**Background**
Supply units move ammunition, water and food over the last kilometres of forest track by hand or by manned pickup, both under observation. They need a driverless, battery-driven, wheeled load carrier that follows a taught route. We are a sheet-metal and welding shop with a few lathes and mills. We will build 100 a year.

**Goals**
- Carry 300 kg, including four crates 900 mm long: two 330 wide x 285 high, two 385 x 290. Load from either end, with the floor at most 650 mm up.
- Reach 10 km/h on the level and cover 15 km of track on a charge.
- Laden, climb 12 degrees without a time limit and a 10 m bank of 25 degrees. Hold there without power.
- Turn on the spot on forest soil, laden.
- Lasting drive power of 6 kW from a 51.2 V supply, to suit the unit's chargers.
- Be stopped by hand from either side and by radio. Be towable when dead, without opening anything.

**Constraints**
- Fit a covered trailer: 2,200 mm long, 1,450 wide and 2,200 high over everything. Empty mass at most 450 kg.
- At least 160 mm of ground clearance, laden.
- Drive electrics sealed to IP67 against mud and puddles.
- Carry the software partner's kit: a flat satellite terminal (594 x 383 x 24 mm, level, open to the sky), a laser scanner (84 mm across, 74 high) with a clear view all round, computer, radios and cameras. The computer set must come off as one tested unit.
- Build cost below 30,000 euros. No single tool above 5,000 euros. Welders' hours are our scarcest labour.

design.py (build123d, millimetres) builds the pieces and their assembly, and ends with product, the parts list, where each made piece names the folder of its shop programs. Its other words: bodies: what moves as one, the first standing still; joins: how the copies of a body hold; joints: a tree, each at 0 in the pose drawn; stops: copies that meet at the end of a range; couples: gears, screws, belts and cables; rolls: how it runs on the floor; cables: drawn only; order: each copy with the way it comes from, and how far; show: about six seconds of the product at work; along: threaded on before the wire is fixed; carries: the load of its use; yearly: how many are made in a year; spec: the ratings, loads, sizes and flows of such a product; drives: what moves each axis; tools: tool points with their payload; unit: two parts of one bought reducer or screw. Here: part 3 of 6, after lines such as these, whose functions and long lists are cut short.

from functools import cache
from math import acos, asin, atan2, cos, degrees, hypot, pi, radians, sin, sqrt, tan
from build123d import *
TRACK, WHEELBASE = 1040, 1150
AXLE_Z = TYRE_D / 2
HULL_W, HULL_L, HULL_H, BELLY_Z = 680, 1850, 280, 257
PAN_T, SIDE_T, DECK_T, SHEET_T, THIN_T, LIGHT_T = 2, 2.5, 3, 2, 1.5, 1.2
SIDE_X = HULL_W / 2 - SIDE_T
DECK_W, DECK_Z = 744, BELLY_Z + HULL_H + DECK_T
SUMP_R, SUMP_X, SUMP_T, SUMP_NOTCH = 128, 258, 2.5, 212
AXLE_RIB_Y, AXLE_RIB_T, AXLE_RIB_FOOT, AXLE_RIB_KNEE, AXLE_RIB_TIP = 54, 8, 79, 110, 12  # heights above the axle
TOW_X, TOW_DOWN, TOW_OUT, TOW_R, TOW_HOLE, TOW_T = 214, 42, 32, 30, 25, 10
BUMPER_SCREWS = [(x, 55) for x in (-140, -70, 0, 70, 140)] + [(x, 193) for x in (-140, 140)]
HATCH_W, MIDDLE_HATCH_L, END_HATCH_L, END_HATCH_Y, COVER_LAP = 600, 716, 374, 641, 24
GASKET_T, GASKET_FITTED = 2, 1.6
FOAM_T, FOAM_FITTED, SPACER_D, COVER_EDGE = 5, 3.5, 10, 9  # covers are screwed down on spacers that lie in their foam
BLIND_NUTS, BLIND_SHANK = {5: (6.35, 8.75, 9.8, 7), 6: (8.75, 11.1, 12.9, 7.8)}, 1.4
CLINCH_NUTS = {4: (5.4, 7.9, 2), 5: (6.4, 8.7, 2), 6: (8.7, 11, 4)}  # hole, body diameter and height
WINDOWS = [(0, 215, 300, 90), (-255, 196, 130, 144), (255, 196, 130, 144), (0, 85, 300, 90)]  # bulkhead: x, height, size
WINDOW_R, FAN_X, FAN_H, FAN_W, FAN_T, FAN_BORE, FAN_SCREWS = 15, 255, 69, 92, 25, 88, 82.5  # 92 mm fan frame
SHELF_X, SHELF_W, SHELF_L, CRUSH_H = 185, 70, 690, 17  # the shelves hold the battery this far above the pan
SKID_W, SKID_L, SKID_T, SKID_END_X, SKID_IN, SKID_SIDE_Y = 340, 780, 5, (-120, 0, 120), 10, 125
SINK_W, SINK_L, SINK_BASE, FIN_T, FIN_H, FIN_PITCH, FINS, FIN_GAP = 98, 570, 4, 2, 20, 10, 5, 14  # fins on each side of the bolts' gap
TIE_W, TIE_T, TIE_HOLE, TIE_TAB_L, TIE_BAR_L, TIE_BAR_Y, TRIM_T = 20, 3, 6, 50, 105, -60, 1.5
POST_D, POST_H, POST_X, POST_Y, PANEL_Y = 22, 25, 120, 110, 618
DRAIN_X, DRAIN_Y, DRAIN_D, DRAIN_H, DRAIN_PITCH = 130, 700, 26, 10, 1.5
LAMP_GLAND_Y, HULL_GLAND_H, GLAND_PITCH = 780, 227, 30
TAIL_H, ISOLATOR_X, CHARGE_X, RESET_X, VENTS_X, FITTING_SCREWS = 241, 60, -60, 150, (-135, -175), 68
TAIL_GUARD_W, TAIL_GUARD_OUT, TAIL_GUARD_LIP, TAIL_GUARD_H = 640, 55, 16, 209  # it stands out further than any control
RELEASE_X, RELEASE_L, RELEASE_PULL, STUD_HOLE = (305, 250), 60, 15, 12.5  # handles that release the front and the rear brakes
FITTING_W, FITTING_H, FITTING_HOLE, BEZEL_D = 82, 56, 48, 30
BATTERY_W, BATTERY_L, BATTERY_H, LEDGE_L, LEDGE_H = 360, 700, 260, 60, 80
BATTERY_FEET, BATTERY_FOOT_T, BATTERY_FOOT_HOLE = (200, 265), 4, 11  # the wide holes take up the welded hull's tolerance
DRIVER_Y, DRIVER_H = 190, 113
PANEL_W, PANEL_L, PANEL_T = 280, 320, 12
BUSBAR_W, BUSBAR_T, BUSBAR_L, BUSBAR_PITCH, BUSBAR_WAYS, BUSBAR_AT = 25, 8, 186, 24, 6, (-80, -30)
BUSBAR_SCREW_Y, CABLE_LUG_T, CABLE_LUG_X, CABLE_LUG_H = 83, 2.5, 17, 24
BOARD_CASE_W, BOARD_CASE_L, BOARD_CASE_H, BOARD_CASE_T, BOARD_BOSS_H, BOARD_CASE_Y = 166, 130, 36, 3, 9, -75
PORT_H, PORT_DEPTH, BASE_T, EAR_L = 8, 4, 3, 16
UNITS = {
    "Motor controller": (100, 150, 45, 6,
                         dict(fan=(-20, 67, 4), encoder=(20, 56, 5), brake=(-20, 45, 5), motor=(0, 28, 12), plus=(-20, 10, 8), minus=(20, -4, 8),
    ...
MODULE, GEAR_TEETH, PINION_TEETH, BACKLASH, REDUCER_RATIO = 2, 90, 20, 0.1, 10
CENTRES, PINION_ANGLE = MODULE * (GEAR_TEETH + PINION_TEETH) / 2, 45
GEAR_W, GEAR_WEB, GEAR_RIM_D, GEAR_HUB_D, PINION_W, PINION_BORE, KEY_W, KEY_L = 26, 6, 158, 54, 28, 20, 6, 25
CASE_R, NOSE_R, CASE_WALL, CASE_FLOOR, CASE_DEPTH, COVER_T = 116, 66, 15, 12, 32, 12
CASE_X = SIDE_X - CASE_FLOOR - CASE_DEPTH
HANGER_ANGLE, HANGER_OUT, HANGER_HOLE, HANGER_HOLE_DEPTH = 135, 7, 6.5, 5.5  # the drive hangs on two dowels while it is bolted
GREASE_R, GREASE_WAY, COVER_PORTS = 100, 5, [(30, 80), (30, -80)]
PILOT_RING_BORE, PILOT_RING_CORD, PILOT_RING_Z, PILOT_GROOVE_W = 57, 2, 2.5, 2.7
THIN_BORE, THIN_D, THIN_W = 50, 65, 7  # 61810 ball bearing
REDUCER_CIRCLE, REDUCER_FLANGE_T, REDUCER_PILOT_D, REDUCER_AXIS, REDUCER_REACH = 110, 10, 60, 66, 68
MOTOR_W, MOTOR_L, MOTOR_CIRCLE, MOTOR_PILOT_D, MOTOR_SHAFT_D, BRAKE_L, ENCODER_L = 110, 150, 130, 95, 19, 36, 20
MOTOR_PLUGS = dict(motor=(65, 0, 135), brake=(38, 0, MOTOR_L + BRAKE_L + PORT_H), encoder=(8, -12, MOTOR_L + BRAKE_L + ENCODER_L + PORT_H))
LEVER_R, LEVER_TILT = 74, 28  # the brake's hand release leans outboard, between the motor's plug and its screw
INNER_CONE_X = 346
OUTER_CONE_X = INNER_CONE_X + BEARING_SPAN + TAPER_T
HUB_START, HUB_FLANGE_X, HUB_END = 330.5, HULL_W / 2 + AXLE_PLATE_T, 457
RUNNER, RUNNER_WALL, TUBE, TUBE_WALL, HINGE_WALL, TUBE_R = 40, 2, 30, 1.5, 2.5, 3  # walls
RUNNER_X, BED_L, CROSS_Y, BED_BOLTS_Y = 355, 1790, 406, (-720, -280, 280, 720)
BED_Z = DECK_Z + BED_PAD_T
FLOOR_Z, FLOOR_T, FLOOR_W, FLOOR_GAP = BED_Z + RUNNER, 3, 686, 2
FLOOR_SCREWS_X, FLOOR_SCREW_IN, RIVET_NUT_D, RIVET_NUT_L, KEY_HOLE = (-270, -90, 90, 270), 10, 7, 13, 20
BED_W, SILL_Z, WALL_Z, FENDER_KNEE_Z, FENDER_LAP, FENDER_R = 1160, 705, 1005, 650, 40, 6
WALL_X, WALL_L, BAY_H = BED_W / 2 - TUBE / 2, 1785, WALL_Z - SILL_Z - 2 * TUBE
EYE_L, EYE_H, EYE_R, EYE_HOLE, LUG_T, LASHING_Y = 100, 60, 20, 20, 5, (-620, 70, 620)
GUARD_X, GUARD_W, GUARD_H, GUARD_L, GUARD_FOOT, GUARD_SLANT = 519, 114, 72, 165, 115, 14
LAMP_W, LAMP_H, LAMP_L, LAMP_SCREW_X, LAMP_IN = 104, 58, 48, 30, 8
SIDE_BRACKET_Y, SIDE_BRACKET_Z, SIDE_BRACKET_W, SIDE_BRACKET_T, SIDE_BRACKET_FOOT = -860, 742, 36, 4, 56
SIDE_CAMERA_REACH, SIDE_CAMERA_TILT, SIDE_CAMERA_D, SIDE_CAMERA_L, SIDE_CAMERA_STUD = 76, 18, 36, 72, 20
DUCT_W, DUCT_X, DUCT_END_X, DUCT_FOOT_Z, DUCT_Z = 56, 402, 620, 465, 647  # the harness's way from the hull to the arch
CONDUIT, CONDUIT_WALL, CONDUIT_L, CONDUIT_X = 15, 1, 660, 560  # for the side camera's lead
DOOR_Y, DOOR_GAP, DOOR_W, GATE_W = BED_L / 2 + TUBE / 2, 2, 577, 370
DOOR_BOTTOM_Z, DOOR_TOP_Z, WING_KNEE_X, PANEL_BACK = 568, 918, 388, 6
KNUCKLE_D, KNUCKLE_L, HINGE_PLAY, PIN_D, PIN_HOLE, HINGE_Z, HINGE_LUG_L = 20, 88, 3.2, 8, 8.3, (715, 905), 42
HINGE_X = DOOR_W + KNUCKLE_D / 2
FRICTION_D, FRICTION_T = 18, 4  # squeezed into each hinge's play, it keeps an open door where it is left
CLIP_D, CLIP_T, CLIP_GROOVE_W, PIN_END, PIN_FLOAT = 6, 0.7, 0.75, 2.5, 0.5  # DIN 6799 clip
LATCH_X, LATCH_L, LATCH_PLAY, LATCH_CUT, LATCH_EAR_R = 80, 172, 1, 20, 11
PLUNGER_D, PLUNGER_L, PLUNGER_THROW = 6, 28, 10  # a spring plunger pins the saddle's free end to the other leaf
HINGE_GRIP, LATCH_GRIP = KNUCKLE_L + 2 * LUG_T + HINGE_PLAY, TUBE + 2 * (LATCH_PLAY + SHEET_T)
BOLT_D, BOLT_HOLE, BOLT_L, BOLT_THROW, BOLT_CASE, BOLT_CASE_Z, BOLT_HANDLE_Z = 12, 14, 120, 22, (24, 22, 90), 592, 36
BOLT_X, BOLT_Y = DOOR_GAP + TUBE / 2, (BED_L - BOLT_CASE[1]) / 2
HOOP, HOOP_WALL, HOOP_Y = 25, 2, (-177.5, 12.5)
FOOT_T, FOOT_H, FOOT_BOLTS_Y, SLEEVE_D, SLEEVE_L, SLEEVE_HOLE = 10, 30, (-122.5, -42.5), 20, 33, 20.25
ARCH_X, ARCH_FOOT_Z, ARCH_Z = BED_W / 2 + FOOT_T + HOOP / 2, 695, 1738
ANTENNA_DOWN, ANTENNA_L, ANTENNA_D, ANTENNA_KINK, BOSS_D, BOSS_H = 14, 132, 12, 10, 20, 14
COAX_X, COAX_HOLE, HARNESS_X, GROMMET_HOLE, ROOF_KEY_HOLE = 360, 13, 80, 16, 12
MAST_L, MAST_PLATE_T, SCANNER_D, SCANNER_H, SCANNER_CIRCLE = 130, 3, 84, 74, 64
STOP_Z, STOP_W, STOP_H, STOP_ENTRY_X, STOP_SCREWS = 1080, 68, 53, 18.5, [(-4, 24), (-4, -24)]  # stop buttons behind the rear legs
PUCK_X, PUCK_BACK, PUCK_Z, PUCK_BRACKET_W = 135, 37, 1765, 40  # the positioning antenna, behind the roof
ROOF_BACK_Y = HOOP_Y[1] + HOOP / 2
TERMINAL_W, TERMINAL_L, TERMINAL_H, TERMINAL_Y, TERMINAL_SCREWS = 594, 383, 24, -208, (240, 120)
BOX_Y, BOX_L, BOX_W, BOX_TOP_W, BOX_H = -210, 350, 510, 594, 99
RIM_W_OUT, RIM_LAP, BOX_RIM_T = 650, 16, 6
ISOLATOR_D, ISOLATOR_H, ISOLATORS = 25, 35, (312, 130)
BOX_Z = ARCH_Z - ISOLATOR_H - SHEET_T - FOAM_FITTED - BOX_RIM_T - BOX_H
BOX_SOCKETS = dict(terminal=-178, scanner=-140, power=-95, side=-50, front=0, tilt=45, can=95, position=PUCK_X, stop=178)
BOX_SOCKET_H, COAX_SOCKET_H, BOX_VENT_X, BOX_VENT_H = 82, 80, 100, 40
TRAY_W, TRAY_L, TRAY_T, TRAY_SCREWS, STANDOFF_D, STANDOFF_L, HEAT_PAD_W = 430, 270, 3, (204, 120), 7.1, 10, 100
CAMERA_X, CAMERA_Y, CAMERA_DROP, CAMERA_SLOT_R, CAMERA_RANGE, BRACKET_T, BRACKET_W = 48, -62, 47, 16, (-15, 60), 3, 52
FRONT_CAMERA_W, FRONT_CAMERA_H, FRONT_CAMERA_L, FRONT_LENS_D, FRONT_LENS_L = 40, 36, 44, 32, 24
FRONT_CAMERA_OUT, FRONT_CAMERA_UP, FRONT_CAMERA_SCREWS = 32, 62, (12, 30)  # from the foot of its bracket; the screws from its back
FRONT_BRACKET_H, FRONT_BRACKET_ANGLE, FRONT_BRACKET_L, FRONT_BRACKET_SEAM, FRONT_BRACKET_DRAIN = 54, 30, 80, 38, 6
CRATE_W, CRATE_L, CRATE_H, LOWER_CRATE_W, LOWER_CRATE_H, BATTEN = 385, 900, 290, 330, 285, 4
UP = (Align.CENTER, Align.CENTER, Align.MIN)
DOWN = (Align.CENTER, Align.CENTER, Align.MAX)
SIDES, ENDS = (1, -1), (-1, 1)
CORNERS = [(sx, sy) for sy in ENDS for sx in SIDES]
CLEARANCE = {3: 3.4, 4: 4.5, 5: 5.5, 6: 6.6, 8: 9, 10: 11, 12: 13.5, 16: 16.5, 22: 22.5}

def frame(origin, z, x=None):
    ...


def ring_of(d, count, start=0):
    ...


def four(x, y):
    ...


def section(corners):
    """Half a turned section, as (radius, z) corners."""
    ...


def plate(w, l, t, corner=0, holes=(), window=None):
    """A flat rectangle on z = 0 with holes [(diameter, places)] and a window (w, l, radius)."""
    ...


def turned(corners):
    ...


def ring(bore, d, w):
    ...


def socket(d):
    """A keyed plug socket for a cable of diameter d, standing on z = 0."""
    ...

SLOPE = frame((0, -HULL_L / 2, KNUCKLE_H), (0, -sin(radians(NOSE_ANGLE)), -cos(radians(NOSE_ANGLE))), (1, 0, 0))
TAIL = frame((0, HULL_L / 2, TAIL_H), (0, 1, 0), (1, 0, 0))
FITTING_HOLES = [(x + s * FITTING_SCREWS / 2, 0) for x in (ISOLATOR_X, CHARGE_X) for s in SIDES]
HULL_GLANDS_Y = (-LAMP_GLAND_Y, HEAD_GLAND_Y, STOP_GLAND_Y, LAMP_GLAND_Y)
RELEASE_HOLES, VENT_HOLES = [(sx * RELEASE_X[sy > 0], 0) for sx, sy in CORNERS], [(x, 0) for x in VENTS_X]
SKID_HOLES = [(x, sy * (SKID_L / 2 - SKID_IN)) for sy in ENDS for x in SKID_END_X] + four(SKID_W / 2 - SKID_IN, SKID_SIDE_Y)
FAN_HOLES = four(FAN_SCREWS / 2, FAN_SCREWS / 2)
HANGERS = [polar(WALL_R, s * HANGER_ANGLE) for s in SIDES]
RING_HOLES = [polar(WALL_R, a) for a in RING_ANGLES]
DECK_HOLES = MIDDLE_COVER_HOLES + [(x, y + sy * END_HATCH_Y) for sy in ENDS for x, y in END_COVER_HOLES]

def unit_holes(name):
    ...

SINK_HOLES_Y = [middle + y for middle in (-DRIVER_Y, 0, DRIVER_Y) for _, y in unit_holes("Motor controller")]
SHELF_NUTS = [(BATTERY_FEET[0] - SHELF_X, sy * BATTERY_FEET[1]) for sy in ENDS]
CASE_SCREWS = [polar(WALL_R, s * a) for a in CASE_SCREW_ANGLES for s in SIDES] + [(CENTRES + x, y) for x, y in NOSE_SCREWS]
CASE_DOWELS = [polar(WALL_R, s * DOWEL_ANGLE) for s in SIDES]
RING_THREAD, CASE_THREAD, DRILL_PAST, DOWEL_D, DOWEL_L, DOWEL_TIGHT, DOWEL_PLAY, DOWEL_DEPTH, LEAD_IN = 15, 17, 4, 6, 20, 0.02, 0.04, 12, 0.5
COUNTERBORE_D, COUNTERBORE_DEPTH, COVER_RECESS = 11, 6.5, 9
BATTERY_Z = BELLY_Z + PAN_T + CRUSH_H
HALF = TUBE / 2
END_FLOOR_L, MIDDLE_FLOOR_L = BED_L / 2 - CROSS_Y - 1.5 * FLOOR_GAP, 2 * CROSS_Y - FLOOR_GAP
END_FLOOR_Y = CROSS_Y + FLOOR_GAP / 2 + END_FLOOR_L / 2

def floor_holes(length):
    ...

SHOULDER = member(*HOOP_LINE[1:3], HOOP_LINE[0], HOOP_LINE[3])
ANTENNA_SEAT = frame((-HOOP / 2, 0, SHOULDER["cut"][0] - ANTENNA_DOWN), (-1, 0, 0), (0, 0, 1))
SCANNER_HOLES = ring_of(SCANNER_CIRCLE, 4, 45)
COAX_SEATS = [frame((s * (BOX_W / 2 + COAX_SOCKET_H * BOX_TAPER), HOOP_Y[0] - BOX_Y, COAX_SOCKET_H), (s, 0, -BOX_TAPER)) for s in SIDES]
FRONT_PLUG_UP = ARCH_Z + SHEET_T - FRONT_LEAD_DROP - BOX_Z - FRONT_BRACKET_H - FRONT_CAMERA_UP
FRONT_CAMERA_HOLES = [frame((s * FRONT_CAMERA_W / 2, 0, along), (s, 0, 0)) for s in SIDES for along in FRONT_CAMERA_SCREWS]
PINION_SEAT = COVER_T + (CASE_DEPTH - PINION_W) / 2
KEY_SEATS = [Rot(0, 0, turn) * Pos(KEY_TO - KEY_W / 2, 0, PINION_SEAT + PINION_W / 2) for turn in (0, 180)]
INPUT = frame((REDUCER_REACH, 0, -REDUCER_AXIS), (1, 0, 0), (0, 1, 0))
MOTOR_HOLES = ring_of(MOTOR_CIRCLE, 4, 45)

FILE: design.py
@cache
def make_reducer_housing():
    with BuildPart() as part:
        flange, pilot = REDUCER_CIRCLE / 2 + 9, REDUCER_PILOT_D / 2 - 0.02
        revolve(section([(0, -112), (42, -112, 8), (42, -REDUCER_FLANGE_T), (flange, -REDUCER_FLANGE_T), (flange, 0), (pilot, 0), (pilot, 5), (0, 5)]), Axis.Z)
        with Locations((0, 0, PILOT_RING_Z - PILOT_GROOVE_W / 2)):
            add(ring(PILOT_RING_BORE, REDUCER_PILOT_D, PILOT_GROOVE_W), mode=Mode.SUBTRACT)
        with Locations(INPUT):
            Cylinder(28, REDUCER_REACH, align=DOWN)
            Box(MOTOR_W, MOTOR_W, 12, align=DOWN)
            Hole(MOTOR_PILOT_D / 2, 3.5)
            Hole(15.05, REDUCER_REACH)
            with Locations(*MOTOR_HOLES):
                Hole(8 / 2, 12)
        revolve(section([(0, -104), (12.55, -104), (12.55, -94), (36, -94), (36, -38), (12.55, -38), (12.55, 5), (0, 5)]), Axis.Z, mode=Mode.SUBTRACT)
        with Locations(*ring_of(REDUCER_CIRCLE, 4, 45)):
            Hole(CLEARANCE[8] / 2, REDUCER_FLANGE_T)
        with Locations((-22, 0, -112)):
            Cylinder(6, 8, align=DOWN)  # breather
    return part.part


@cache
def make_reducer_output():
    end = PINION_SEAT + PINION_W - 0.5
    with BuildPart() as part:
        revolve(section([(0, -104), (12.5, -104), (12.5, -55), (20, -55), (20, -59.5), (34, -55.5), (34, -48), (18, -44), (18, -38), (12.5, -38),
                         (12.5, PINION_SEAT), (PINION_BORE / 2, PINION_SEAT), (PINION_BORE / 2, end), (4, end), (4, end - 19), (0, end - 19)]), Axis.Z)
        with Locations(*KEY_SEATS):
            Box(KEY_W, KEY_W, KEY_L, mode=Mode.SUBTRACT)
    return part.part


@cache
def make_reducer_input():
    with BuildPart() as part:
        revolve(section([(0, -48), (6, -48), (9.5, -34), (9.5, -31), (15, -31), (15, -4), (MOTOR_SHAFT_D / 2, -4), (MOTOR_SHAFT_D / 2, -29), (0, -29)]), Axis.Z)
        with Locations((MOTOR_SHAFT_D / 2, 0, -16.5)):
            Box(5.6, KEY_W, 25, mode=Mode.SUBTRACT)
    return part.part


@cache
def make_pinion_key():
    with BuildPart() as part:
        Box(KEY_W, KEY_W, KEY_L)
    return part.part


def motor_plug(name):
    return Pos(*MOTOR_PLUGS[name]) * Pos(0, 0, -PORT_H)


@cache
def make_motor_stator():
    r, shaft = MOTOR_W / 2, MOTOR_SHAFT_D / 2 + 0.05
    with BuildPart() as part:
        with BuildSketch():
            RectangleRounded(MOTOR_W, MOTOR_W, 6)
        extrude(amount=12)
        ribs = [c for z in range(30, 100, 14) for c in ((r, z), (r - 4, z), (r - 4, z + 6), (r, z + 6))]
        revolve(section([(0, -3), (MOTOR_PILOT_D / 2, -3), (MOTOR_PILOT_D / 2, 1), (r - 1, 1), (r - 1, 13), (r, 13), *ribs, (r, MOTOR_L), (0, MOTOR_L)]),
                Axis.Z)
        revolve(section([(0, -3), (shaft, -3), (shaft, 20), (30.5, 20), (30.5, MOTOR_L - 18), (shaft, MOTOR_L - 18), (shaft, MOTOR_L), (0, MOTOR_L)]),
                Axis.Z, mode=Mode.SUBTRACT)
        with Locations(motor_plug("motor")):
            Box(23, 30, 22, align=DOWN)
            add(socket(12))
        with Locations(*MOTOR_HOLES):
            Hole(CLEARANCE[8] / 2, 12)
    return part.part


@cache
def make_motor_rotor():
    shaft, end = MOTOR_SHAFT_D / 2, MOTOR_L + BRAKE_L + ENCODER_L - 6
    with BuildPart() as part:
        revolve(section([(0, -28), (shaft, -28), (shaft, 20), (14, 20), (14, 26), (30, 26), (30, MOTOR_L - 24),
                         (14, MOTOR_L - 24), (14, MOTOR_L - 18), (shaft, MOTOR_L - 18),
                         (shaft, MOTOR_L + 3), (38, MOTOR_L + 3), (38, MOTOR_L + 9), (shaft, MOTOR_L + 9), (shaft, end), (0, end)]), Axis.Z)
        with Locations((shaft, 0, -17)):
            Box(5, KEY_W, 20)
    return part.part


@cache
def make_motor_brake():
    """The hand release works either way, and has a post on each side for a pull cable's sheath; it is drawn at rest"""
    with BuildPart() as part:
        revolve(section([(40, MOTOR_L), (50, MOTOR_L), (50, MOTOR_L + BRAKE_L), (10.5, MOTOR_L + BRAKE_L), (10.5, MOTOR_L + 9.3), (40, MOTOR_L + 9.3)]), Axis.Z)
        with Locations(*[(45, 0, MOTOR_L + z) for z in (3, BRAKE_L / 2, BRAKE_L - 3)]):
            Box(LEVER_R + 6 - 45, 12, 4, align=(Align.MIN, Align.CENTER, Align.CENTER))
        with Locations((LEVER_R, 0, MOTOR_L)):
            Hole(5.5 / 2)
        with Locations(motor_plug("brake")):
            add(socket(5))
    return part.part


@cache
def make_motor_encoder():
    start = MOTOR_L + BRAKE_L
    with BuildPart() as part:
        revolve(section([(10, start), (29, start), (29, start + ENCODER_L, 3), (0, start + ENCODER_L),
                         (0, start + ENCODER_L - 5), (10, start + ENCODER_L - 5)]), Axis.Z)
        with Locations(motor_plug("encoder")):
            add(socket(5))
    return part.part


# ---------------------------------------------------------------- bought: electrics, sensors and cargo
BATTERY_PORTS = dict(plus=(85, 13), minus=(BUSBAR_AT[0] - CABLE_LUG_X, 13), charge=(-45, 9), can_in=(130, 5), can_out=(-130, 5))
ISOLATOR_PORTS = dict(a=(11, 4, 13), b=(-11, 4, 13), aux=(0, -14, 7))
FITTING_L, COLLAR_L, FAN_PLUG = 40, 4, (38, 38)


def battery_port(name):
    return frame((BATTERY_PORTS[name][0], BATTERY_L / 2 - LEDGE_L, BATTERY_H - LEDGE_H / 2 - 10), (0, 1, 0))


@cache
def make_unit(name):
    w, l, h, screw, ports = UNITS[name]
    with BuildPart() as part:
        with BuildSketch():
            RectangleRounded(w, l, w / 2 - 1 if name == "Contactor" else 4)
        extrude(amount=h)
        with BuildSketch():
            RectangleRounded(min(w - 10, 60), l + 2 * EAR_L, 4)
            with Locations(*unit_holes(name)):
                Circle(CLEARANCE[screw] / 2, mode=Mode.SUBTRACT)
        extrude(amount=BASE_T)
        for x, y, d in ports.values():
            with Locations((x, y, h)):
                add(socket(d))
    return part.part


@cache
def make_battery():
    with BuildPart() as part:
        Box(BATTERY_W, BATTERY_L, BATTERY_H, align=UP)
        fillet(part.edges().filter_by(Axis.Z), 10)
        with Locations((0, BATTERY_L / 2, BATTERY_H)):
            Box(BATTERY_W - 60, 2 * LEDGE_L, 2 * LEDGE_H, mode=Mode.SUBTRACT)
        with Locations(*[(0, s * 180, BATTERY_H) for s in ENDS]):
            Box(130, 70, 45, align=DOWN, mode=Mode.SUBTRACT)
        with Locations(*[frame((0, s * 180, BATTERY_H - 8), (1, 0, 0)) for s in ENDS]):
            Cylinder(7, 130)  # lifting bars
        with BuildSketch():
            with Locations(*[(0, s * BATTERY_FEET[1]) for s in ENDS]):
                RectangleRounded(2 * (BATTERY_FEET[0] + 15), 50, 6)
            with Locations(*four(*BATTERY_FEET)):
                Circle(BATTERY_FOOT_HOLE / 2, mode=Mode.SUBTRACT)
        extrude(amount=BATTERY_FOOT_T)
        for name, (_, d) in BATTERY_PORTS.items():
            with Locations(battery_port(name)):
                add(socket(d))
    return part.part


@cache
def make_cable_lug(d):
    """For a cable of diameter d."""
    with BuildPart() as part:
        with BuildSketch():
            with Locations((-CABLE_LUG_X / 2, 0)):
                SlotCenterToCenter(CABLE_LUG_X, d + 5)
        extrude(amount=CABLE_LUG_T)
        Hole(CLEARANCE[6] / 2)
        with Locations((-CABLE_LUG_X, 0)):
            Cylinder(d / 2 + 2, CABLE_LUG_H, align=UP)
        with Locations((-CABLE_LUG_X, 0, CABLE_LUG_H)):
            Hole(d / 2 + 0.5, PORT_DEPTH)
    return part.part


def tail_fitting(cap, ports):
    with BuildPart() as part:
        with BuildSketch():
            RectangleRounded(FITTING_W, FITTING_H, 10)
            with Locations(*[(s * FITTING_SCREWS / 2, 0) for s in SIDES]):
                Circle(CLEARANCE[5] / 2, mode=Mode.SUBTRACT)
        extrude(amount=4)
        Cylinder(23.5, FITTING_L, align=DOWN)
        Cylinder(22, 14, align=UP)
        Box(*cap, align=UP)
        for x, y, d in ports:
            with Locations(Pos(x, y, -FITTING_L) * Rot(180, 0, 0)):
                add(socket(d))
    return part.part


@cache
def make_isolator():
    return tail_fitting((12, 42, 32), ISOLATOR_PORTS.values())


@cache
def make_charge_socket():
    return tail_fitting((16, 52, 10), [(0, 0, 9)])


@cache
def make_reset_button():
    with BuildPart() as part:
        revolve(section([(0, -FITTING_L), (10, -FITTING_L), (10, -16), (11, -16), (11, 0), (BEZEL_D / 2, 0),
                         (BEZEL_D / 2, 10), (11, 10), (11, 8), (0, 8)]), Axis.Z)
        with Locations(Pos(0, 0, -FITTING_L) * Rot(180, 0, 0)):
            add(socket(5))
    return part.part


@cache
def make_stop_button():
    """A mushroom button in its own box; the leads come in through the back."""
    with BuildPart() as part:
        with BuildSketch():
            RectangleRounded(STOP_W, STOP_W, 6)
        extrude(amount=STOP_H)
        with Locations((0, 0, STOP_H)):
            add(turned([(0, 0), (BEZEL_D / 2, 0), (BEZEL_D / 2, 6), (10, 6), (10, 16), (20, 16), (20, 30, 8), (0, 30)]))
        with Locations((STOP_ENTRY_X, 0)):
            Hole(7, 12)
        with Locations(*STOP_SCREWS):
            Hole(5 / 2, 10)
    return part.part


def pull_guide(outside, rod_d, start, end):
    """The fixed part of a pull knob: a bore for the rod, and from start to end a wider one for its collar."""
    rod, collar = rod_d / 2 + 0.1, rod_d / 2 + 1.6
    return turned([*outside, (rod, outside[-1][1]), (rod, end), (collar, end), (collar, start), (rod, start), (rod, outside[0][1])])


def pull_rod(d, tip, collar, end):
    r = d / 2
    return turned([(0, tip), (r - 1, tip), (r, tip + 1.5), (r, collar), (r + 1.5, collar), (r + 1.5, collar + COLLAR_L), (r, collar + COLLAR_L), (r, end), (0, end)])


@cache
def make_release_sleeve():
    with BuildPart() as part:
        with BuildSketch():
            RegularPolygon(8.5, 6, major_radius=False)
            Circle(4, mode=Mode.SUBTRACT)
        extrude(amount=6)
        add(pull_guide([(5.8, -RELEASE_L), (5.8, -16), (6, -16), (6, 6)], 5.5, -40, RELEASE_PULL + COLLAR_L - 40))
    return part.part


@cache
def make_release_handle():
    with BuildPart() as part:
        add(pull_rod(5.5, -48, -40, 26))
        with Locations(frame((0, 0, 26), (1, 0, 0))):
            Cylinder(5, 44)
    return part.part


@cache
def make_plunger_case():
    return pull_guide([(8, 0), (8, PLUNGER_L)], PLUNGER_D, 3, 3 + COLLAR_L + PLUNGER_THROW)


@cache
def make_latch_plunger():
    with BuildPart() as part:
        add(pull_rod(PLUNGER_D, 1 - PLUNGER_THROW, 3, PLUNGER_L + 2))
        with Locations((0, 0, PLUNGER_L + 1)):
            add(turned([(0, 0), (6, 0), (6, 6), (10, 9), (10, 15, 3), (0, 15)]))
    return part.part


@cache
def make_fan():
    """Its impeller is drawn as one with the frame"""
    with BuildPart() as part:
        add(plate(FAN_W, FAN_W, FAN_T, 4, [(FAN_BORE, [(0, 0)])]))
        Cylinder(17, FAN_T, align=UP)
        with BuildSketch(Plane.XY, Plane.XY.offset(FAN_T - 2)):  # finger guards
            for r in (38, 31, 24):
                Circle(r)
                Circle(r - 1.5, mode=Mode.SUBTRACT)
            for a in (45, -45):
                Rectangle(FAN_BORE + 4, 3, rotation=a)
        extrude(amount=2)
        with PolarLocations(29, 7):
            with Locations(Pos(0, 0, FAN_T / 2 + 1) * Rot(50, 0, 0)):
                Box(27, 20, 1.5)
        with Locations(*FAN_HOLES):
            Hole(4 / 2, 10)
        with Locations((*FAN_PLUG, FAN_T)):
            add(socket(4))
    return part.part


@cache
def make_position_antenna():
    return turned([(0, -12), (3, -12), (3, -16), (6, -16), (6, 0), (30, 0), (30, 20, 14), (0, 20)])


@cache
def make_vent(d):
    return turned([(0, -11), (8, -11), (8, 0), (d / 2, 0), (d / 2, 7, 3), (d / 6, 7), (d / 6, 9), (0, 9)])


@cache
def make_drain_plug():
    with BuildPart() as part:
        Cylinder(6, DRAIN_H, align=DOWN)
        with BuildSketch():
            RegularPolygon(3, 6, major_radius=False)
        extrude(amount=-4, mode=Mode.SUBTRACT)
    return part.part


@cache
def make_lamp():
    with BuildPart() as part:
        with BuildSketch(Plane.XZ):
            with Locations((0, LAMP_H / 2)):
                RectangleRounded(LAMP_W, LAMP_H, 6)
        extrude(amount=-LAMP_L)
        with Locations(frame((0, 0, LAMP_H / 2), (0, -1, 0), (1, 0, 0))):
            Box(LAMP_W - 10, LAMP_H - 10, 2, align=DOWN, mode=Mode.SUBTRACT)
            with GridLocations(23, 23, 4, 2):
                Cone(4, 10, 10, align=DOWN, mode=Mode.SUBTRACT)
        with Locations(*[(s * LAMP_SCREW_X, LAMP_L / 2) for s in SIDES]):
            Hole(6 / 2, 12)
        with Locations(frame((0, LAMP_L, LAMP_H / 2), (0, 1, 0))):
            add(socket(5))
    return part.part


@cache
def make_side_camera():
    """A slim barrel with a hooded lens at its lower end; its lead plugs into the stud."""
    r, tip = SIDE_CAMERA_D / 2, -SIDE_CAMERA_L
    lens = [(0, tip + 4), (7, tip + 6), (r - 3, tip + 6), (r - 1, tip)]
    barrel = [(r + 1.5, tip, 1), (r + 1.5, tip + 20), (r, tip + 22), (r, -16, 20), (r - 6, 0, 2), (6, 0), (6, SIDE_CAMERA_STUD), (0, SIDE_CAMERA_STUD)]
    with BuildPart() as part:
        revolve(section(lens + barrel), Axis.Z)
        with Locations((0, 0, SIDE_CAMERA_STUD)):
            add(socket(4))
    return part.part


@cache
def make_antenna():
    with BuildPart() as part:
        Cylinder(6, BOSS_H - 1, align=DOWN)
        Cylinder(8.5, 14, align=UP)
        with Locations(Pos(0, 0, 10) * Rot(0, ANTENNA_KINK, 0)):
            Cone(ANTENNA_D / 2 + 0.5, ANTENNA_D / 2 - 1, ANTENNA_L, align=UP)
    return part.part


@cache
def make_terminal():
    with BuildPart() as part:
        with BuildSketch():
            RectangleRounded(TERMINAL_W, TERMINAL_L, 14)
        extrude(amount=TERMINAL_H)
        fillet(part.edges().group_by(Axis.Z)[-1], 4)
        with Locations(*four(*TERMINAL_SCREWS)):
            Hole(6 / 2, 12)
        with Locations(frame((BOX_SOCKETS["terminal"], TERMINAL_L / 2, TERMINAL_H / 2 - 1), (0, 1, 0))):
            add(socket(5))
    return part.part


@cache
def make_scanner():
    r = SCANNER_D / 2
    with BuildPart() as part:
        revolve(section([(0, 0), (r, 0), (r, 22), (r - 4, 24), (r - 4, 46), (r, 48), (r, SCANNER_H, 6), (0, SCANNER_H)]), Axis.Z)
        with Locations(*SCANNER_HOLES):
            Hole(4 / 2, 10)
        with Locations(frame((0, r - 1, 11), (0, 1, 0))):
            add(socket(5))
    return part.part


@cache
def make_camera():
    with BuildPart() as part:
        with BuildSketch(Plane.YZ):
            RectangleRounded(44, 56, 8)
        extrude(amount=38)
        with Locations(frame((19, -22, 0), (0, -1, 0))):
            Cylinder(14, 12, align=UP)
        with Locations(frame((19, -34, 0), (0, -1, 0))):
            Cone(7, 11, 4, align=DOWN, mode=Mode.SUBTRACT)
        with Locations(*[frame((0, 0, z), (1, 0, 0)) for z in (0, -CAMERA_SLOT_R)]):
            Hole(5 / 2, 10)
        with Locations(frame((19, 22, -14), (0, 1, 0))):
            add(socket(4))
    return part.part


@cache
def make_front_camera():
    """It looks along z, through a hooded lens; a status light stands on its top."""
    r, tip = FRONT_LENS_D / 2, FRONT_CAMERA_L + FRONT_LENS_L
    with BuildPart() as part:
        with BuildSketch():
            RectangleRounded(FRONT_CAMERA_W, FRONT_CAMERA_H, 8)
        extrude(amount=FRONT_CAMERA_L)
        chamfer(part.edges().group_by(Axis.Z)[-1], 2)
        revolve(section([(0, FRONT_CAMERA_L), (r - 2, FRONT_CAMERA_L), (r - 2, tip - 14), (r, tip - 12), (r, tip, 1), (r - 2, tip),
                         (r - 4, tip - 6), (6, tip - 6), (0, tip - 4)]), Axis.Z)
        with Locations(frame((0, FRONT_CAMERA_H / 2, 9), (0, 1, 0))):
            add(turned([(0, 0), (7, 0), (7, 22, 6), (0, 22)]))
        with Locations(*FRONT_CAMERA_HOLES):
            Hole(4 / 2, 10)
        with Locations((0, FRONT_PLUG_UP)):
            Hole(3, PORT_DEPTH)
    return part.part


@cache
def make_box_isolator():
    with BuildPart() as part:
        r = ISOLATOR_D / 2
        revolve(section([(0, 0), (r, 0), (r, 4), (r - 3, ISOLATOR_H / 2, 20), (r, ISOLATOR_H - 4), (r, ISOLATOR_H), (0, ISOLATOR_H)]), Axis.Z)
        with Locations((0, 0, 0), (0, 0, ISOLATOR_H)):
            Hole(6 / 2, 11)
    return part.part


def crate(w, h):
    with BuildPart() as part:
        Box(w - 2 * BATTEN, CRATE_L, h - 2 * BATTEN, align=UP)
        with Locations(*[(0, s * y, -BATTEN) for s in ENDS for y in (CRATE_L / 2 - 30, 200)]):
            Box(w, 60, h, align=UP)
        with Locations((0, 0, 14)):
            Box(w - 36, CRATE_L - 36, h - 36, align=UP, mode=Mode.SUBTRACT)
        for s in ENDS:
            with BuildSketch(Plane((0, s * CRATE_L / 2, h / 2 - 10), x_dir=(1, 0, 0), z_dir=(0, s, 0))):
                SlotOverall(132, 70)
                SlotOverall(110, 48, mode=Mode.SUBTRACT)
            handle = extrude(amount=12)
            fillet(handle.edges().group_by(Axis.Y)[-(s > 0)], 4)
            with Locations((0, s * CRATE_L / 2, h / 2 + 18)):
                Box(34, 30, 24)
    return part.part


@cache
def make_crate():
    return crate(CRATE_W, CRATE_H)


@cache
def make_lower_crate():
    return crate(LOWER_CRATE_W, LOWER_CRATE_H)


# ---------------------------------------------------------------- bought: fasteners
HEADS = {"ISO4762": {4: (7, 4, 3), 5: (8.5, 5, 4), 6: (10, 6, 5), 8: (13, 8, 6), 10: (16, 10, 8), 12: (18, 12, 10)},
         "ISO7380": {4: (7.6, 2.2, 2.5), 5: (9.5, 2.75, 3), 6: (10.5, 3.3, 4), 8: (14, 4.4, 5)},
         "TAPPING": {2.9: (5.5, 2.4, 2)}}
# Machine screws go in with medium thread locker, which also seals the hub bolts' threads; it is not drawn
SCREWS = {
    "Bumper screw": "ISO7380 M5x8", "Fitting screw": "ISO7380 M5x12", "Cover screw": "ISO7380 M6x14",
    "Case screw": "ISO4762 M6x20", "Ring bolt": "ISO4762 M8x25",
    "Pinion screw": "ISO7380 M8x16", "Reducer screw": "ISO4762 M8x20", "Motor screw": "ISO4762 M8x20",
    "Hub bolt": "ISO4762 M8x25", "Shelf screw": "ISO4762 M6x16",
    "Skid screw": "ISO7380 M5x12", "Sink bolt": "ISO7380 M6x20", "Fan screw": "ISO7380 M4x10", "Stop screw": "ISO7380 M5x10",
    "Panel screw": "ISO4762 M6x20", "Power unit screw": "ISO4762 M5x14", "Control unit screw": "ISO4762 M5x8",
    "Busbar screw": "ISO4762 M5x20", "Lug screw": "ISO4762 M6x10", "Board screw": "TAPPING 2.9x9.5",
    "Lamp screw": "ISO7380 M6x12", "Bed bolt": "ISO4762 M12x30", "Floor screw": "ISO7380 M5x16",
    "Foot bolt": "ISO4762 M10x45", "Scanner screw": "ISO4762 M4x10",
    "Roof bolt": "ISO7380 M6x12", "Roof screw": "ISO7380 M6x10", "Terminal screw": "ISO7380 M6x12", "Front camera screw": "ISO7380 M4x10",
    "Isolator screw": "ISO4762 M6x20", "Lid screw": "ISO7380 M5x12",
    "Tray screw": "ISO7380 M4x8", "Camera screw": "ISO4762 M5x10",
}

WASHERS = {"Pinion washer": (8.4, 24, 2), "Foot washer": (10.5, 20, 2), "Panel washer": (6.4, 12, 1.6), "Camera washer": (5.3, 10, 0.5),
           "Hub washer": (8.4, 16, 1.6), "Bolt seal": (8.7, 14, 1), "Cover spacer": (6.4, SPACER_D, FOAM_FITTED), "Lid spacer": (6.4, SPACER_D, FOAM_FITTED),
           "Sink seal": (6.7, 11, 1), "Shelf washer": (6.4, 17, 3), "Friction washer": (PIN_HOLE, FRICTION_D, FRICTION_T)}
NUT_SIZES = {"Hull gland nut": "gland nut M16x1.5", "Box socket nut": "gland nut M16x1.5", "Reset button nut": "panel nut M22x1.5",
             "Side camera nut": "ISO4035 M12x1.5", "Release nut": "ISO4035 M12x1.5", "Antenna nut": "ISO4035 M12x1.5",
             "Bed nut": "ISO7040 M12", "Roof nut": "ISO7040 M6", "Sink nut": "ISO7040 M6"}
NUTS = {"ISO7040 M6": (6, 10, 5.2, 7), "ISO7040 M12": (12, 18, 10.8, 14.4), "ISO4035 M12x1.5": (12, 18, 6, 6),
        "gland nut M16x1.5": (16, 22, 5, 5), "panel nut M22x1.5": (22, 28, 7, 7)}


@cache
def make_screw(name):
    standard, size = name.split()
    d, length = map(float, size.lstrip("M").split("x"))
    head_d, head_h, key = HEADS[standard][d]
    r, tip = head_d / 2, [(0.1 * d, -length), (d / 2, 0.8 * d - length)] if standard == "TAPPING" else [(d / 2 - 0.5, -length), (d / 2, 0.5 - length)]
    head = {"ISO4762": [(r, 0.9 * head_h), (r - 0.1 * head_h, head_h)], "ISO7380": [(r, 0.15 * head_h), (0.8 * r, 0.65 * head_h), (0.45 * r, head_h)],
            "TAPPING": [(r, 0.58 * head_h), (0.67 * r, head_h)]}[standard]
    with BuildPart() as part:
        revolve(section([(0, -length), *tip, (d / 2, 0), (r, 0), *head, (0, head_h)]), Axis.Z)
        with BuildSketch(Plane.XY.offset(head_h)):
            RegularPolygon(key / 2, 6, major_radius=False)
        extrude(amount=-0.55 * head_h, mode=Mode.SUBTRACT)
    return part.part


@cache
def make_nut(name):
    d, flats, h, over_all = NUTS[name]
    with BuildPart() as part:
        with BuildSketch():
            RegularPolygon(flats / 2, 6, major_radius=False)
        extrude(amount=h)
        Cylinder(0.45 * flats, over_all, align=UP)
        Hole(d / 2)
    return part.part


@cache
def make_washer(bore, d, t):
    return ring(bore, d, t)


@cache
def make_clinch_nut(d):
    hole, body, h = CLINCH_NUTS[d]
    return turned([(d / 2, -0.9), (hole / 2, -0.9), (hole / 2, 0), (body / 2, 0), (body / 2, h), (d / 2, h)])


@cache
def make_blind_nut(d):
    hole, body, h, _ = BLIND_NUTS[d]
    return turned([(d / 2, -BLIND_SHANK), (hole / 2, -BLIND_SHANK), (hole / 2, 0), (body / 2, 0), (body / 2, h), (0, h), (0, h - 2), (d / 2, h - 2)])


@cache
def make_standoff():
    return turned([(0, 0), (STANDOFF_D / 2, 0), (STANDOFF_D / 2, STANDOFF_L), (2, STANDOFF_L), (2, 2), (0, 2)])


@cache
def make_floor_nut():
    """A rivet nut as set: its low head is flush with the tube, and its shank is upset under the wall."""
    r, wall = RIVET_NUT_D / 2, -RUNNER_WALL
    return turned([(2.5, 0), (r, 0), (r, wall), (r + 1, wall), (r + 1, wall - 1.5), (r, wall - 1.5), (r, -RIVET_NUT_L), (2.5, -RIVET_NUT_L)])


@cache
def make_bolt_case():
    with BuildPart() as part:
        Box(*BOLT_CASE, align=UP)
        Hole(BOLT_D / 2 + 0.2)
        with BuildSketch(Plane.YZ):
            with Locations((0, BOLT_HANDLE_Z + BOLT_THROW / 2)):
                SlotCenterToCenter(BOLT_THROW - 0.2, 8.2, rotation=90)
        extrude(amount=BOLT_CASE[0], mode=Mode.SUBTRACT)
    return part.part


@cache
def make_door_bolt():
    r = BOLT_D / 2
    with BuildPart() as part:
        revolve(section([(0, -BOLT_THROW), (r - 2, -BOLT_THROW), (r, 3 - BOLT_THROW), (r, BOLT_L - BOLT_THROW), (0, BOLT_L - BOLT_THROW)]), Axis.Z)
        with Locations(frame((0, 0, BOLT_HANDLE_Z), (1, 0, 0))):
            Cylinder(4, 45, align=UP)  # handle
    return part.part


@cache
def make_heat_pad():
    return plate(HEAT_PAD_W, HEAT_PAD_W, STANDOFF_L - SHEET_T)


@cache
def make_edge_trim():
    w, h = WINDOWS[1][2:]
    with BuildPart() as part:
        with BuildSketch(Plane.XY.offset(-TRIM_T)):
            RectangleRounded(w + 2 * TRIM_T, h + 2 * TRIM_T, WINDOW_R + TRIM_T)
            RectangleRounded(w - 2 * TRIM_T, h - 2 * TRIM_T, WINDOW_R - TRIM_T, mode=Mode.SUBTRACT)
        extrude(amount=SHEET_T + 2 * TRIM_T)
        add(plate(2 * w, 2 * h, SHEET_T, window=(w, h, WINDOW_R)), mode=Mode.SUBTRACT)
    return part.part


def tube_bush(size, wall):
    """Lines the end of a square tube where cables leave it."""
    inside = size - 2 * wall
    with BuildPart() as part:
        with BuildSketch():
            RectangleRounded(inside, inside, TUBE_R - wall)
        extrude(amount=12)
        with BuildSketch():
            RectangleRounded(size, size, TUBE_R)
        extrude(amount=-3)
        Hole(inside / 2 - 1.5)
    return part.part


@cache
def make_leg_bush():
    return tube_bush(HOOP, HOOP_WALL)


@cache
def make_conduit_bush():
    return tube_bush(CONDUIT, CONDUIT_WALL)


@cache
def make_dowel():
    r = DOWEL_D / 2
    return turned([(0, 0), (r - 0.6, 0), (r, 0.6), (r, DOWEL_L - 0.6), (r - 0.6, DOWEL_L), (0, DOWEL_L)])


@cache
def make_clip():
    with BuildPart() as part:
        add(ring(CLIP_D, 12, CLIP_T))
        Box(12, 5.2, CLIP_T, align=(Align.MIN, Align.CENTER, Align.MIN), mode=Mode.SUBTRACT)
    return part.part


@cache
def make_grommet():
    r, lip = GROMMET_HOLE / 2, 1.5
    half = [(r - 1.75, lip), (r + lip, lip), (r + lip, 0), (r, 0)]
    return turned(half + [(x, -HOOP_WALL - z) for x, z in half[::-1]])


@cache
def make_key_plug():
    r, lip = KEY_HOLE / 2, 1.5
    return turned([(0, lip), (r + lip, lip), (r + lip, 0), (r, 0), (r, -RUNNER_WALL), (r + lip, -RUNNER_WALL),
                   (r, -RUNNER_WALL - lip), (r - 2, -RUNNER_WALL - lip), (r - 2, 0), (0, 0)])


GLAND_H, GLAND_THREAD = 25, 8


@cache
def make_box_socket():
    """Drawn with the plug that is screwed into it"""
    return turned([(0, PORT_DEPTH - GLAND_THREAD), (4, PORT_DEPTH - GLAND_THREAD), (4, -GLAND_THREAD), (8, -GLAND_THREAD), (8, 0), (10, 0), (10, 3),
                   (6, 3), (6, 6), (7.5, 6), (7.5, 18), (5.5, GLAND_H), (4, GLAND_H), (4, GLAND_H - PORT_DEPTH), (0, GLAND_H - PORT_DEPTH)])


@cache
def make_gland():
    """Its sealing washer and the insert that grips the cable are not drawn"""
    with BuildPart() as part:
        revolve(section([(5, -GLAND_THREAD), (8, -GLAND_THREAD), (8, 0), (7.6, 0), (7.6, 5.5), (10.6, 5.5), (10.6, 19), (7.6, GLAND_H), (5, GLAND_H)]), Axis.Z)
        with BuildSketch():
            RegularPolygon(9.5, 6, major_radius=False)
            Circle(5, mode=Mode.SUBTRACT)
        extrude(amount=3.5)
    return part.part


# ---------------------------------------------------------------- where every copy stands
FLIP = Rot(180, 0, 0)
HULL = Pos(0, 0, BELLY_Z)
HALF_TURNS = [Rot(0, 0, 0), Rot(0, 0, 180)]
# For each corner: z runs outward along the axle from the vehicle's middle, x toward the pinion
AXLES = [frame((0, sy * WHEELBASE / 2, AXLE_Z), (sx, 0, 0), (0, sy * cos(radians(PINION_ANGLE)), sin(radians(PINION_ANGLE)))) for sx, sy in CORNERS]
SPINDLES = [at * Rot(0, 0, 180 / GEAR_TEETH) for at in AXLES]
SUMPS = [frame((0, sy * WHEELBASE / 2, AXLE_Z), (sx, 0, 0), (0, sx, 0)) for sx, sy in CORNERS]
COVER_X = CASE_X - COVER_T
PINIONS = [at * Pos(CENTRES, 0, COVER_X) for at in AXLES]
REDUCERS = [frame(at.position, (sx, 0, 0), (0, -sy, 0)) for at, (sx, sy) in zip(PINIONS, CORNERS)]
MOTORS = [frame((at * INPUT).position, (0, -sy, 0), (0, 0, 1)) for at, (sx, sy) in zip(REDUCERS, CORNERS)]
HUB_BEARINGS = [Pos(0, 0, OUTER_CONE_X) * FLIP, Pos(0, 0, INNER_CONE_X)]
GEAR_BEARINGS = [Pos(0, 0, CASE_X - THIN_W), Pos(0, 0, CASE_X + CASE_DEPTH)]
LEAVES = [frame((0, sy * DOOR_Y, 0), (0, -sx, 0), (sx, 0, 0)) for sx, sy in CORNERS]
LATCHES = [turn * Pos(LATCH_X, -DOOR_Y, DOOR_TOP_Z - HALF) for turn in HALF_TURNS]
PLUNGERS = [at * frame((-2 * LATCH_X, LATCH_GRIP / 2, 0), (0, 1, 0)) for at in LATCHES]
HINGES = [frame((sx * HINGE_X, sy * DOOR_Y, z), (0, 0, 1), (0, -sy, 0)) for sx, sy in CORNERS for z in HINGE_Z]
HOOPS = [frame((0, y, 0), (0, -1, 0), (1, 0, 0)) for y in HOOP_Y]
MIRRORS, REAR_LEGS = [Rot(0, 0, 0), Rot(0, 180, 0)], ["Left rear leg", "Right rear leg"]
PANEL_Z = BELLY_Z + PAN_T + POST_H
POWER_PANEL, CONTROL_PANEL = Pos(0, PANEL_Y, PANEL_Z + PANEL_T), Pos(0, -PANEL_Y, PANEL_Z + TRAY_T)
BUSBAR, BOARD_CASE = POWER_PANEL * Pos(*BUSBAR_AT), CONTROL_PANEL * Pos(0, BOARD_CASE_Y)
SHELVES = [turn * Pos(SHELF_X, 0, BATTERY_Z) for turn in HALF_TURNS]
DRIVER_Z = BELLY_Z + DRIVER_H
DRIVERS = [frame((sx * SIDE_X, sy * DRIVER_Y, DRIVER_Z), (-sx, 0, 0), (0, 0, sx * sy)) for sx, sy in CORNERS]
SINK_BOLTS = [frame((sx * (HULL_W / 2 + SINK_BASE), y, DRIVER_Z), (sx, 0, 0)) for sx in SIDES for y in SINK_HOLES_Y]
# The fans blow from the battery's bay over the motors; their sockets are at the top, inboard
FANS = [frame((sx * FAN_X, sy * MIDDLE_HATCH_L / 2, BELLY_Z + FAN_H), (0, -sy, 0), (-sx, 0, 0) if sx * sy < 0 else (0, 0, 1)) for sx, sy in CORNERS]
BRAKES = [at * Rot(0, 0, -sx * sy * LEVER_TILT) for at, (sx, sy) in zip(MOTORS, CORNERS)]
GUARDS = [Pos(sx * GUARD_X, sy * WALL_L / 2, SILL_Z - THIN_T - GUARD_H) * HALF_TURNS[sy > 0] for sx, sy in CORNERS]
FLOORS = [turn * Pos(0, -END_FLOOR_Y, FLOOR_Z) for turn in HALF_TURNS]
FLOOR_FIXINGS = [at * Pos(*p) for at, length in zip([*FLOORS, Pos(0, 0, FLOOR_Z)], (END_FLOOR_L, END_FLOOR_L, MIDDLE_FLOOR_L)) for p in floor_holes(length)]
BULKHEADS = [turn * frame((0, -MIDDLE_HATCH_L / 2, BELLY_Z + PAN_T), (0, -1, 0), (1, 0, 0)) for turn in HALF_TURNS]
DOOR_BOLTS = [frame((sx * BOLT_X, sy * BOLT_Y, BOLT_CASE_Z), (0, 0, 1), (sx, 0, 0)) for sx, sy in CORNERS]
COVER_FIXINGS = [Pos(x, y, DECK_Z) for x, y in DECK_HOLES]
SIDE_BRACKET = Pos(-BED_W / 2, SIDE_BRACKET_Y, SIDE_BRACKET_Z) * HALF_TURNS[1] * Rot(0, -SIDE_CAMERA_TILT, 0)
SIDE_CAMERA = SIDE_BRACKET * Pos(SIDE_CAMERA_REACH, 0)
ROOF, BOX = Pos(0, 0, ARCH_Z), Pos(0, BOX_Y, BOX_Z)
TRAY, LID = BOX * Pos(0, 0, STANDOFF_L + TRAY_T), BOX * Pos(0, 0, BOX_H + BOX_RIM_T + FOAM_FITTED)
CAMERA = BOX * Pos(CAMERA_X, CAMERA_Y - BOX_Y, -CAMERA_DROP)
FRONT_FOOT = BOX * Pos(0, -BOX_L / 2, FRONT_BRACKET_H)
FRONT_CAMERA = FRONT_FOOT * frame((0, -FRONT_CAMERA_OUT, FRONT_CAMERA_UP), (0, -1, 0), (1, 0, 0))
CAMERA_CLAMPS = [CAMERA * frame((-BRACKET_T, 0, z), (-1, 0, 0)) for z in (0, -CAMERA_SLOT_R)]
MAST = Pos(0, HOOP_Y[1] + HOOP, ARCH_Z - HOOP)
BOSSES = [HOOPS[0] * side * SHOULDER["at"] * ANTENNA_SEAT for side in MIRRORS]
HULL_GLANDS = [frame((sx * HULL_W / 2, y, BELLY_Z + HULL_GLAND_H), (sx, 0, 0)) for sx in SIDES for y in HULL_GLANDS_Y]
HEAD_SOCKETS = [BOX * frame((x, BOX_L / 2, BOX_SOCKET_H), (0, 1, 0)) for x in BOX_SOCKETS.values()] + [BOX * at for at in COAX_SEATS]
TAIL_FACE, BOX_VENT = HULL * TAIL, BOX * frame((BOX_VENT_X, -BOX_L / 2, BOX_VENT_H), (0, -1, 0))
RELEASES = [TAIL_FACE * Pos(*p) for p in RELEASE_HOLES]
# The upper of each gear cover's two ports, then the lower
CASE_PORTS = [sorted((at * Pos(x, y, COVER_X) * FLIP for x, y in COVER_PORTS), key=lambda port: -port.position.Z) for at in AXLES]
STOP_PLATES = [frame((sx * (ARCH_X - STOP_ENTRY_X), HOOP_Y[1] + HOOP / 2, STOP_Z), (0, 1, 0), (sx, 0, 0)) for sx in SIDES]
PUCK = Pos(PUCK_X, ROOF_BACK_Y + PUCK_BACK, PUCK_Z)
BED_BOLTS = [Pos(sx * RUNNER_X, y, BED_Z) for sx in SIDES for y in BED_BOLTS_Y]
FOOT_BOLTS = [frame((sx * (BED_W / 2 - SLEEVE_L), y, z), (-sx, 0, 0)) for sx in SIDES for z in (SILL_Z + HALF, WALL_Z - HALF) for y in FOOT_BOLTS_Y]
PINS = [(at * Pos(0, 0, -LUG_T - PIN_FLOAT), HINGE_GRIP + PIN_FLOAT) for at in HINGES]
PINS += [(at * frame((0, -(LATCH_GRIP + PIN_FLOAT) / 2, 0), (0, 1, 0), (0, 0, -1)), LATCH_GRIP + PIN_FLOAT) for at in LATCHES]
CRATE_Z, TIE_BAR_Z, CONDUIT_Z = FLOOR_Z + FLOOR_T + BATTEN, BELLY_Z + HULL_GLAND_H - 14, SILL_Z - THIN_T - CONDUIT / 2
CONDUIT_AT = frame((-CONDUIT_X, HOOP_Y[1] - DUCT_W / 2 + LIGHT_T - CONDUIT_L, CONDUIT_Z), (0, 1, 0), (1, 0, 0))


def on(frames, *places):
    """Each place in each frame; a place is a Location or a point."""
    return [at * (p if isinstance(p, Location) else Pos(*p)) for at in frames for p in places]


def level(points, z):
    return [(x, y, z) for x, y in points]


def behind(places, depth):
    """On the far side of a wall of that thickness, facing the other way."""
    return on(places, Pos(0, 0, -depth) * FLIP)


AT = {
    "Hull pan": [HULL],
    "Hull side": [frame((x, 0, BELLY_Z), (1, 0, 0), (0, 1, 0)) for x in (SIDE_X, -HULL_W / 2)],
    "Hull deck": [Pos(0, 0, DECK_Z - DECK_T)],
    "Pan nut": behind(on([HULL * SLOPE], *[(x, -down) for x, down in BUMPER_SCREWS]) + on([TAIL_FACE], *FITTING_HOLES)
                      + on([HULL * FLIP], *SKID_HOLES), PAN_T),
    "Deck nut": behind(COVER_FIXINGS, DECK_T),
    "Bulkhead": BULKHEADS,
    "Edge trim": on(BULKHEADS, *[(x, height - PAN_T) for x, height, _, _ in WINDOWS[1:3]]),
    "Tie bar": [frame((sx * (SIDE_X - TIE_BAR_L / 2), TIE_BAR_Y, TIE_BAR_Z - TIE_W / 2), (0, -1, 0), (1, 0, 0)) for sx in SIDES],
    "Battery shelf": SHELVES,
    "Shelf nut": behind(on(SHELVES, *SHELF_NUTS), SHEET_T),
    "Sump shell": on(SUMPS, (0, 0, SUMP_X + SUMP_T)),
    "Sump plate": on(SUMPS, (0, 0, SUMP_X)),
    "Axle plate": on(AXLES, (0, 0, HULL_W / 2)),
    "Axle rib": [frame((sx * HULL_W / 2, sy * WHEELBASE / 2 + s * AXLE_RIB_Y, AXLE_Z), (0, -sx, 0), (sx, 0, 0)) for sx, sy in CORNERS for s in SIDES],
    "Tow gusset": on(HALF_TURNS, *[HULL * frame((s * TOW_X, PAN_T - HULL_L / 2, HULL_H), (1, 0, 0), (0, 1, 0)) for s in SIDES]),
    "Tow lug": on(HALF_TURNS, *[HULL * SLOPE * frame((s * TOW_X, -TOW_DOWN, 0), (1, 0, 0), (0, 1, 0)) for s in SIDES]),
    "Panel post": on([Pos(0, sy * PANEL_Y, BELLY_Z + PAN_T) for sy in ENDS], *four(POST_X, POST_Y)),
    "Drain boss": [HULL * Pos(DRAIN_X, sy * DRAIN_Y) * FLIP for sy in ENDS],
    "Drain plug": [HULL * Pos(DRAIN_X, sy * DRAIN_Y, -DRAIN_H) * FLIP for sy in ENDS],
    "Bumper": [HULL * Pos(SLOPE.position)],
    "Bumper screw": on([HULL * SLOPE], *[(x, -down, SHEET_T) for x, down in BUMPER_SCREWS]),
    "Skid plate": [HULL * FLIP],
    "Skid screw": on([HULL * FLIP], *level(SKID_HOLES, SKID_T)),
    "Tail guard": [HULL * Pos(0, HULL_L / 2, TAIL_GUARD_H)],
    "Hull gland": HULL_GLANDS,
    "Hull gland nut": behind(HULL_GLANDS, SIDE_T) + behind(on([TAIL_FACE], *VENT_HOLES), PAN_T),
    "Hull vent": on([TAIL_FACE], *VENT_HOLES),
    "Button gasket": on([TAIL_FACE], (RESET_X, 0)),
    "Reset button": on([TAIL_FACE], (RESET_X, 0, GASKET_FITTED)),
    "Reset button nut": behind(on([TAIL_FACE], (RESET_X, 0)), PAN_T),
    "Release sleeve": RELEASES,
    "Release handle": RELEASES,
    "Release nut": behind(RELEASES, PAN_T),
    "Fitting gasket": on([TAIL_FACE], (ISOLATOR_X, 0), (CHARGE_X, 0)),
    "Isolator": on([TAIL_FACE], (ISOLATOR_X, 0, GASKET_FITTED)),
    "Charge socket": on([TAIL_FACE], (CHARGE_X, 0, GASKET_FITTED)),
    "Fitting screw": on([TAIL_FACE], *level(FITTING_HOLES, GASKET_FITTED + 4)),
    "End gasket": [Pos(0, sy * END_HATCH_Y, DECK_Z) for sy in ENDS],
    "Middle gasket": [Pos(0, 0, DECK_Z)],
    "End cover": [Pos(0, sy * END_HATCH_Y, DECK_Z + FOAM_FITTED) for sy in ENDS],
    "Middle cover": [Pos(0, 0, DECK_Z + FOAM_FITTED)],
    "Cover spacer": COVER_FIXINGS,
    "Cover screw": on(COVER_FIXINGS, (0, 0, FOAM_FITTED + SHEET_T)),
    "Gear case": on(AXLES, (0, 0, CASE_X)),
    "Gear cover": on(AXLES, (0, 0, COVER_X)),
    "Case dowel": on(AXLES, *level(CASE_DOWELS, CASE_X + DOWEL_DEPTH - DOWEL_L), *level(HANGERS, SIDE_X + HANGER_OUT - DOWEL_L)),
    "Grease nipple": on(AXLES, (GREASE_R, 0, HUB_FLANGE_X)),
    "Case breather": [upper for upper, _ in CASE_PORTS],
    "Case plug": [lower for _, lower in CASE_PORTS],
    "Case screw": on(AXLES, *[Pos(x, y, COVER_X + COUNTERBORE_DEPTH) * FLIP for x, y in CASE_SCREWS]),
    "Bolt seal": on(AXLES, *level(RING_HOLES, HUB_FLANGE_X)),
    "Ring bolt": on(AXLES, *level(RING_HOLES, HUB_FLANGE_X + WASHERS["Bolt seal"][2])),
    "Final gear": on(SPINDLES, (0, 0, CASE_X - THIN_W)),
    "Gear inner ring": on(AXLES, *GEAR_BEARINGS),
    "Gear outer ring": on(AXLES, *GEAR_BEARINGS),
    "Pinion": on(PINIONS, (0, 0, PINION_SEAT)),
    "Pinion key": on(PINIONS, *KEY_SEATS),
    "Pinion washer": on(PINIONS, (0, 0, PINION_SEAT + PINION_W)),
    "Pinion screw": on(PINIONS, (0, 0, PINION_SEAT + PINION_W + WASHERS["Pinion washer"][2])),
    "Reducer housing": REDUCERS,
    "Reducer output": PINIONS,
    "Reducer input": MOTORS,
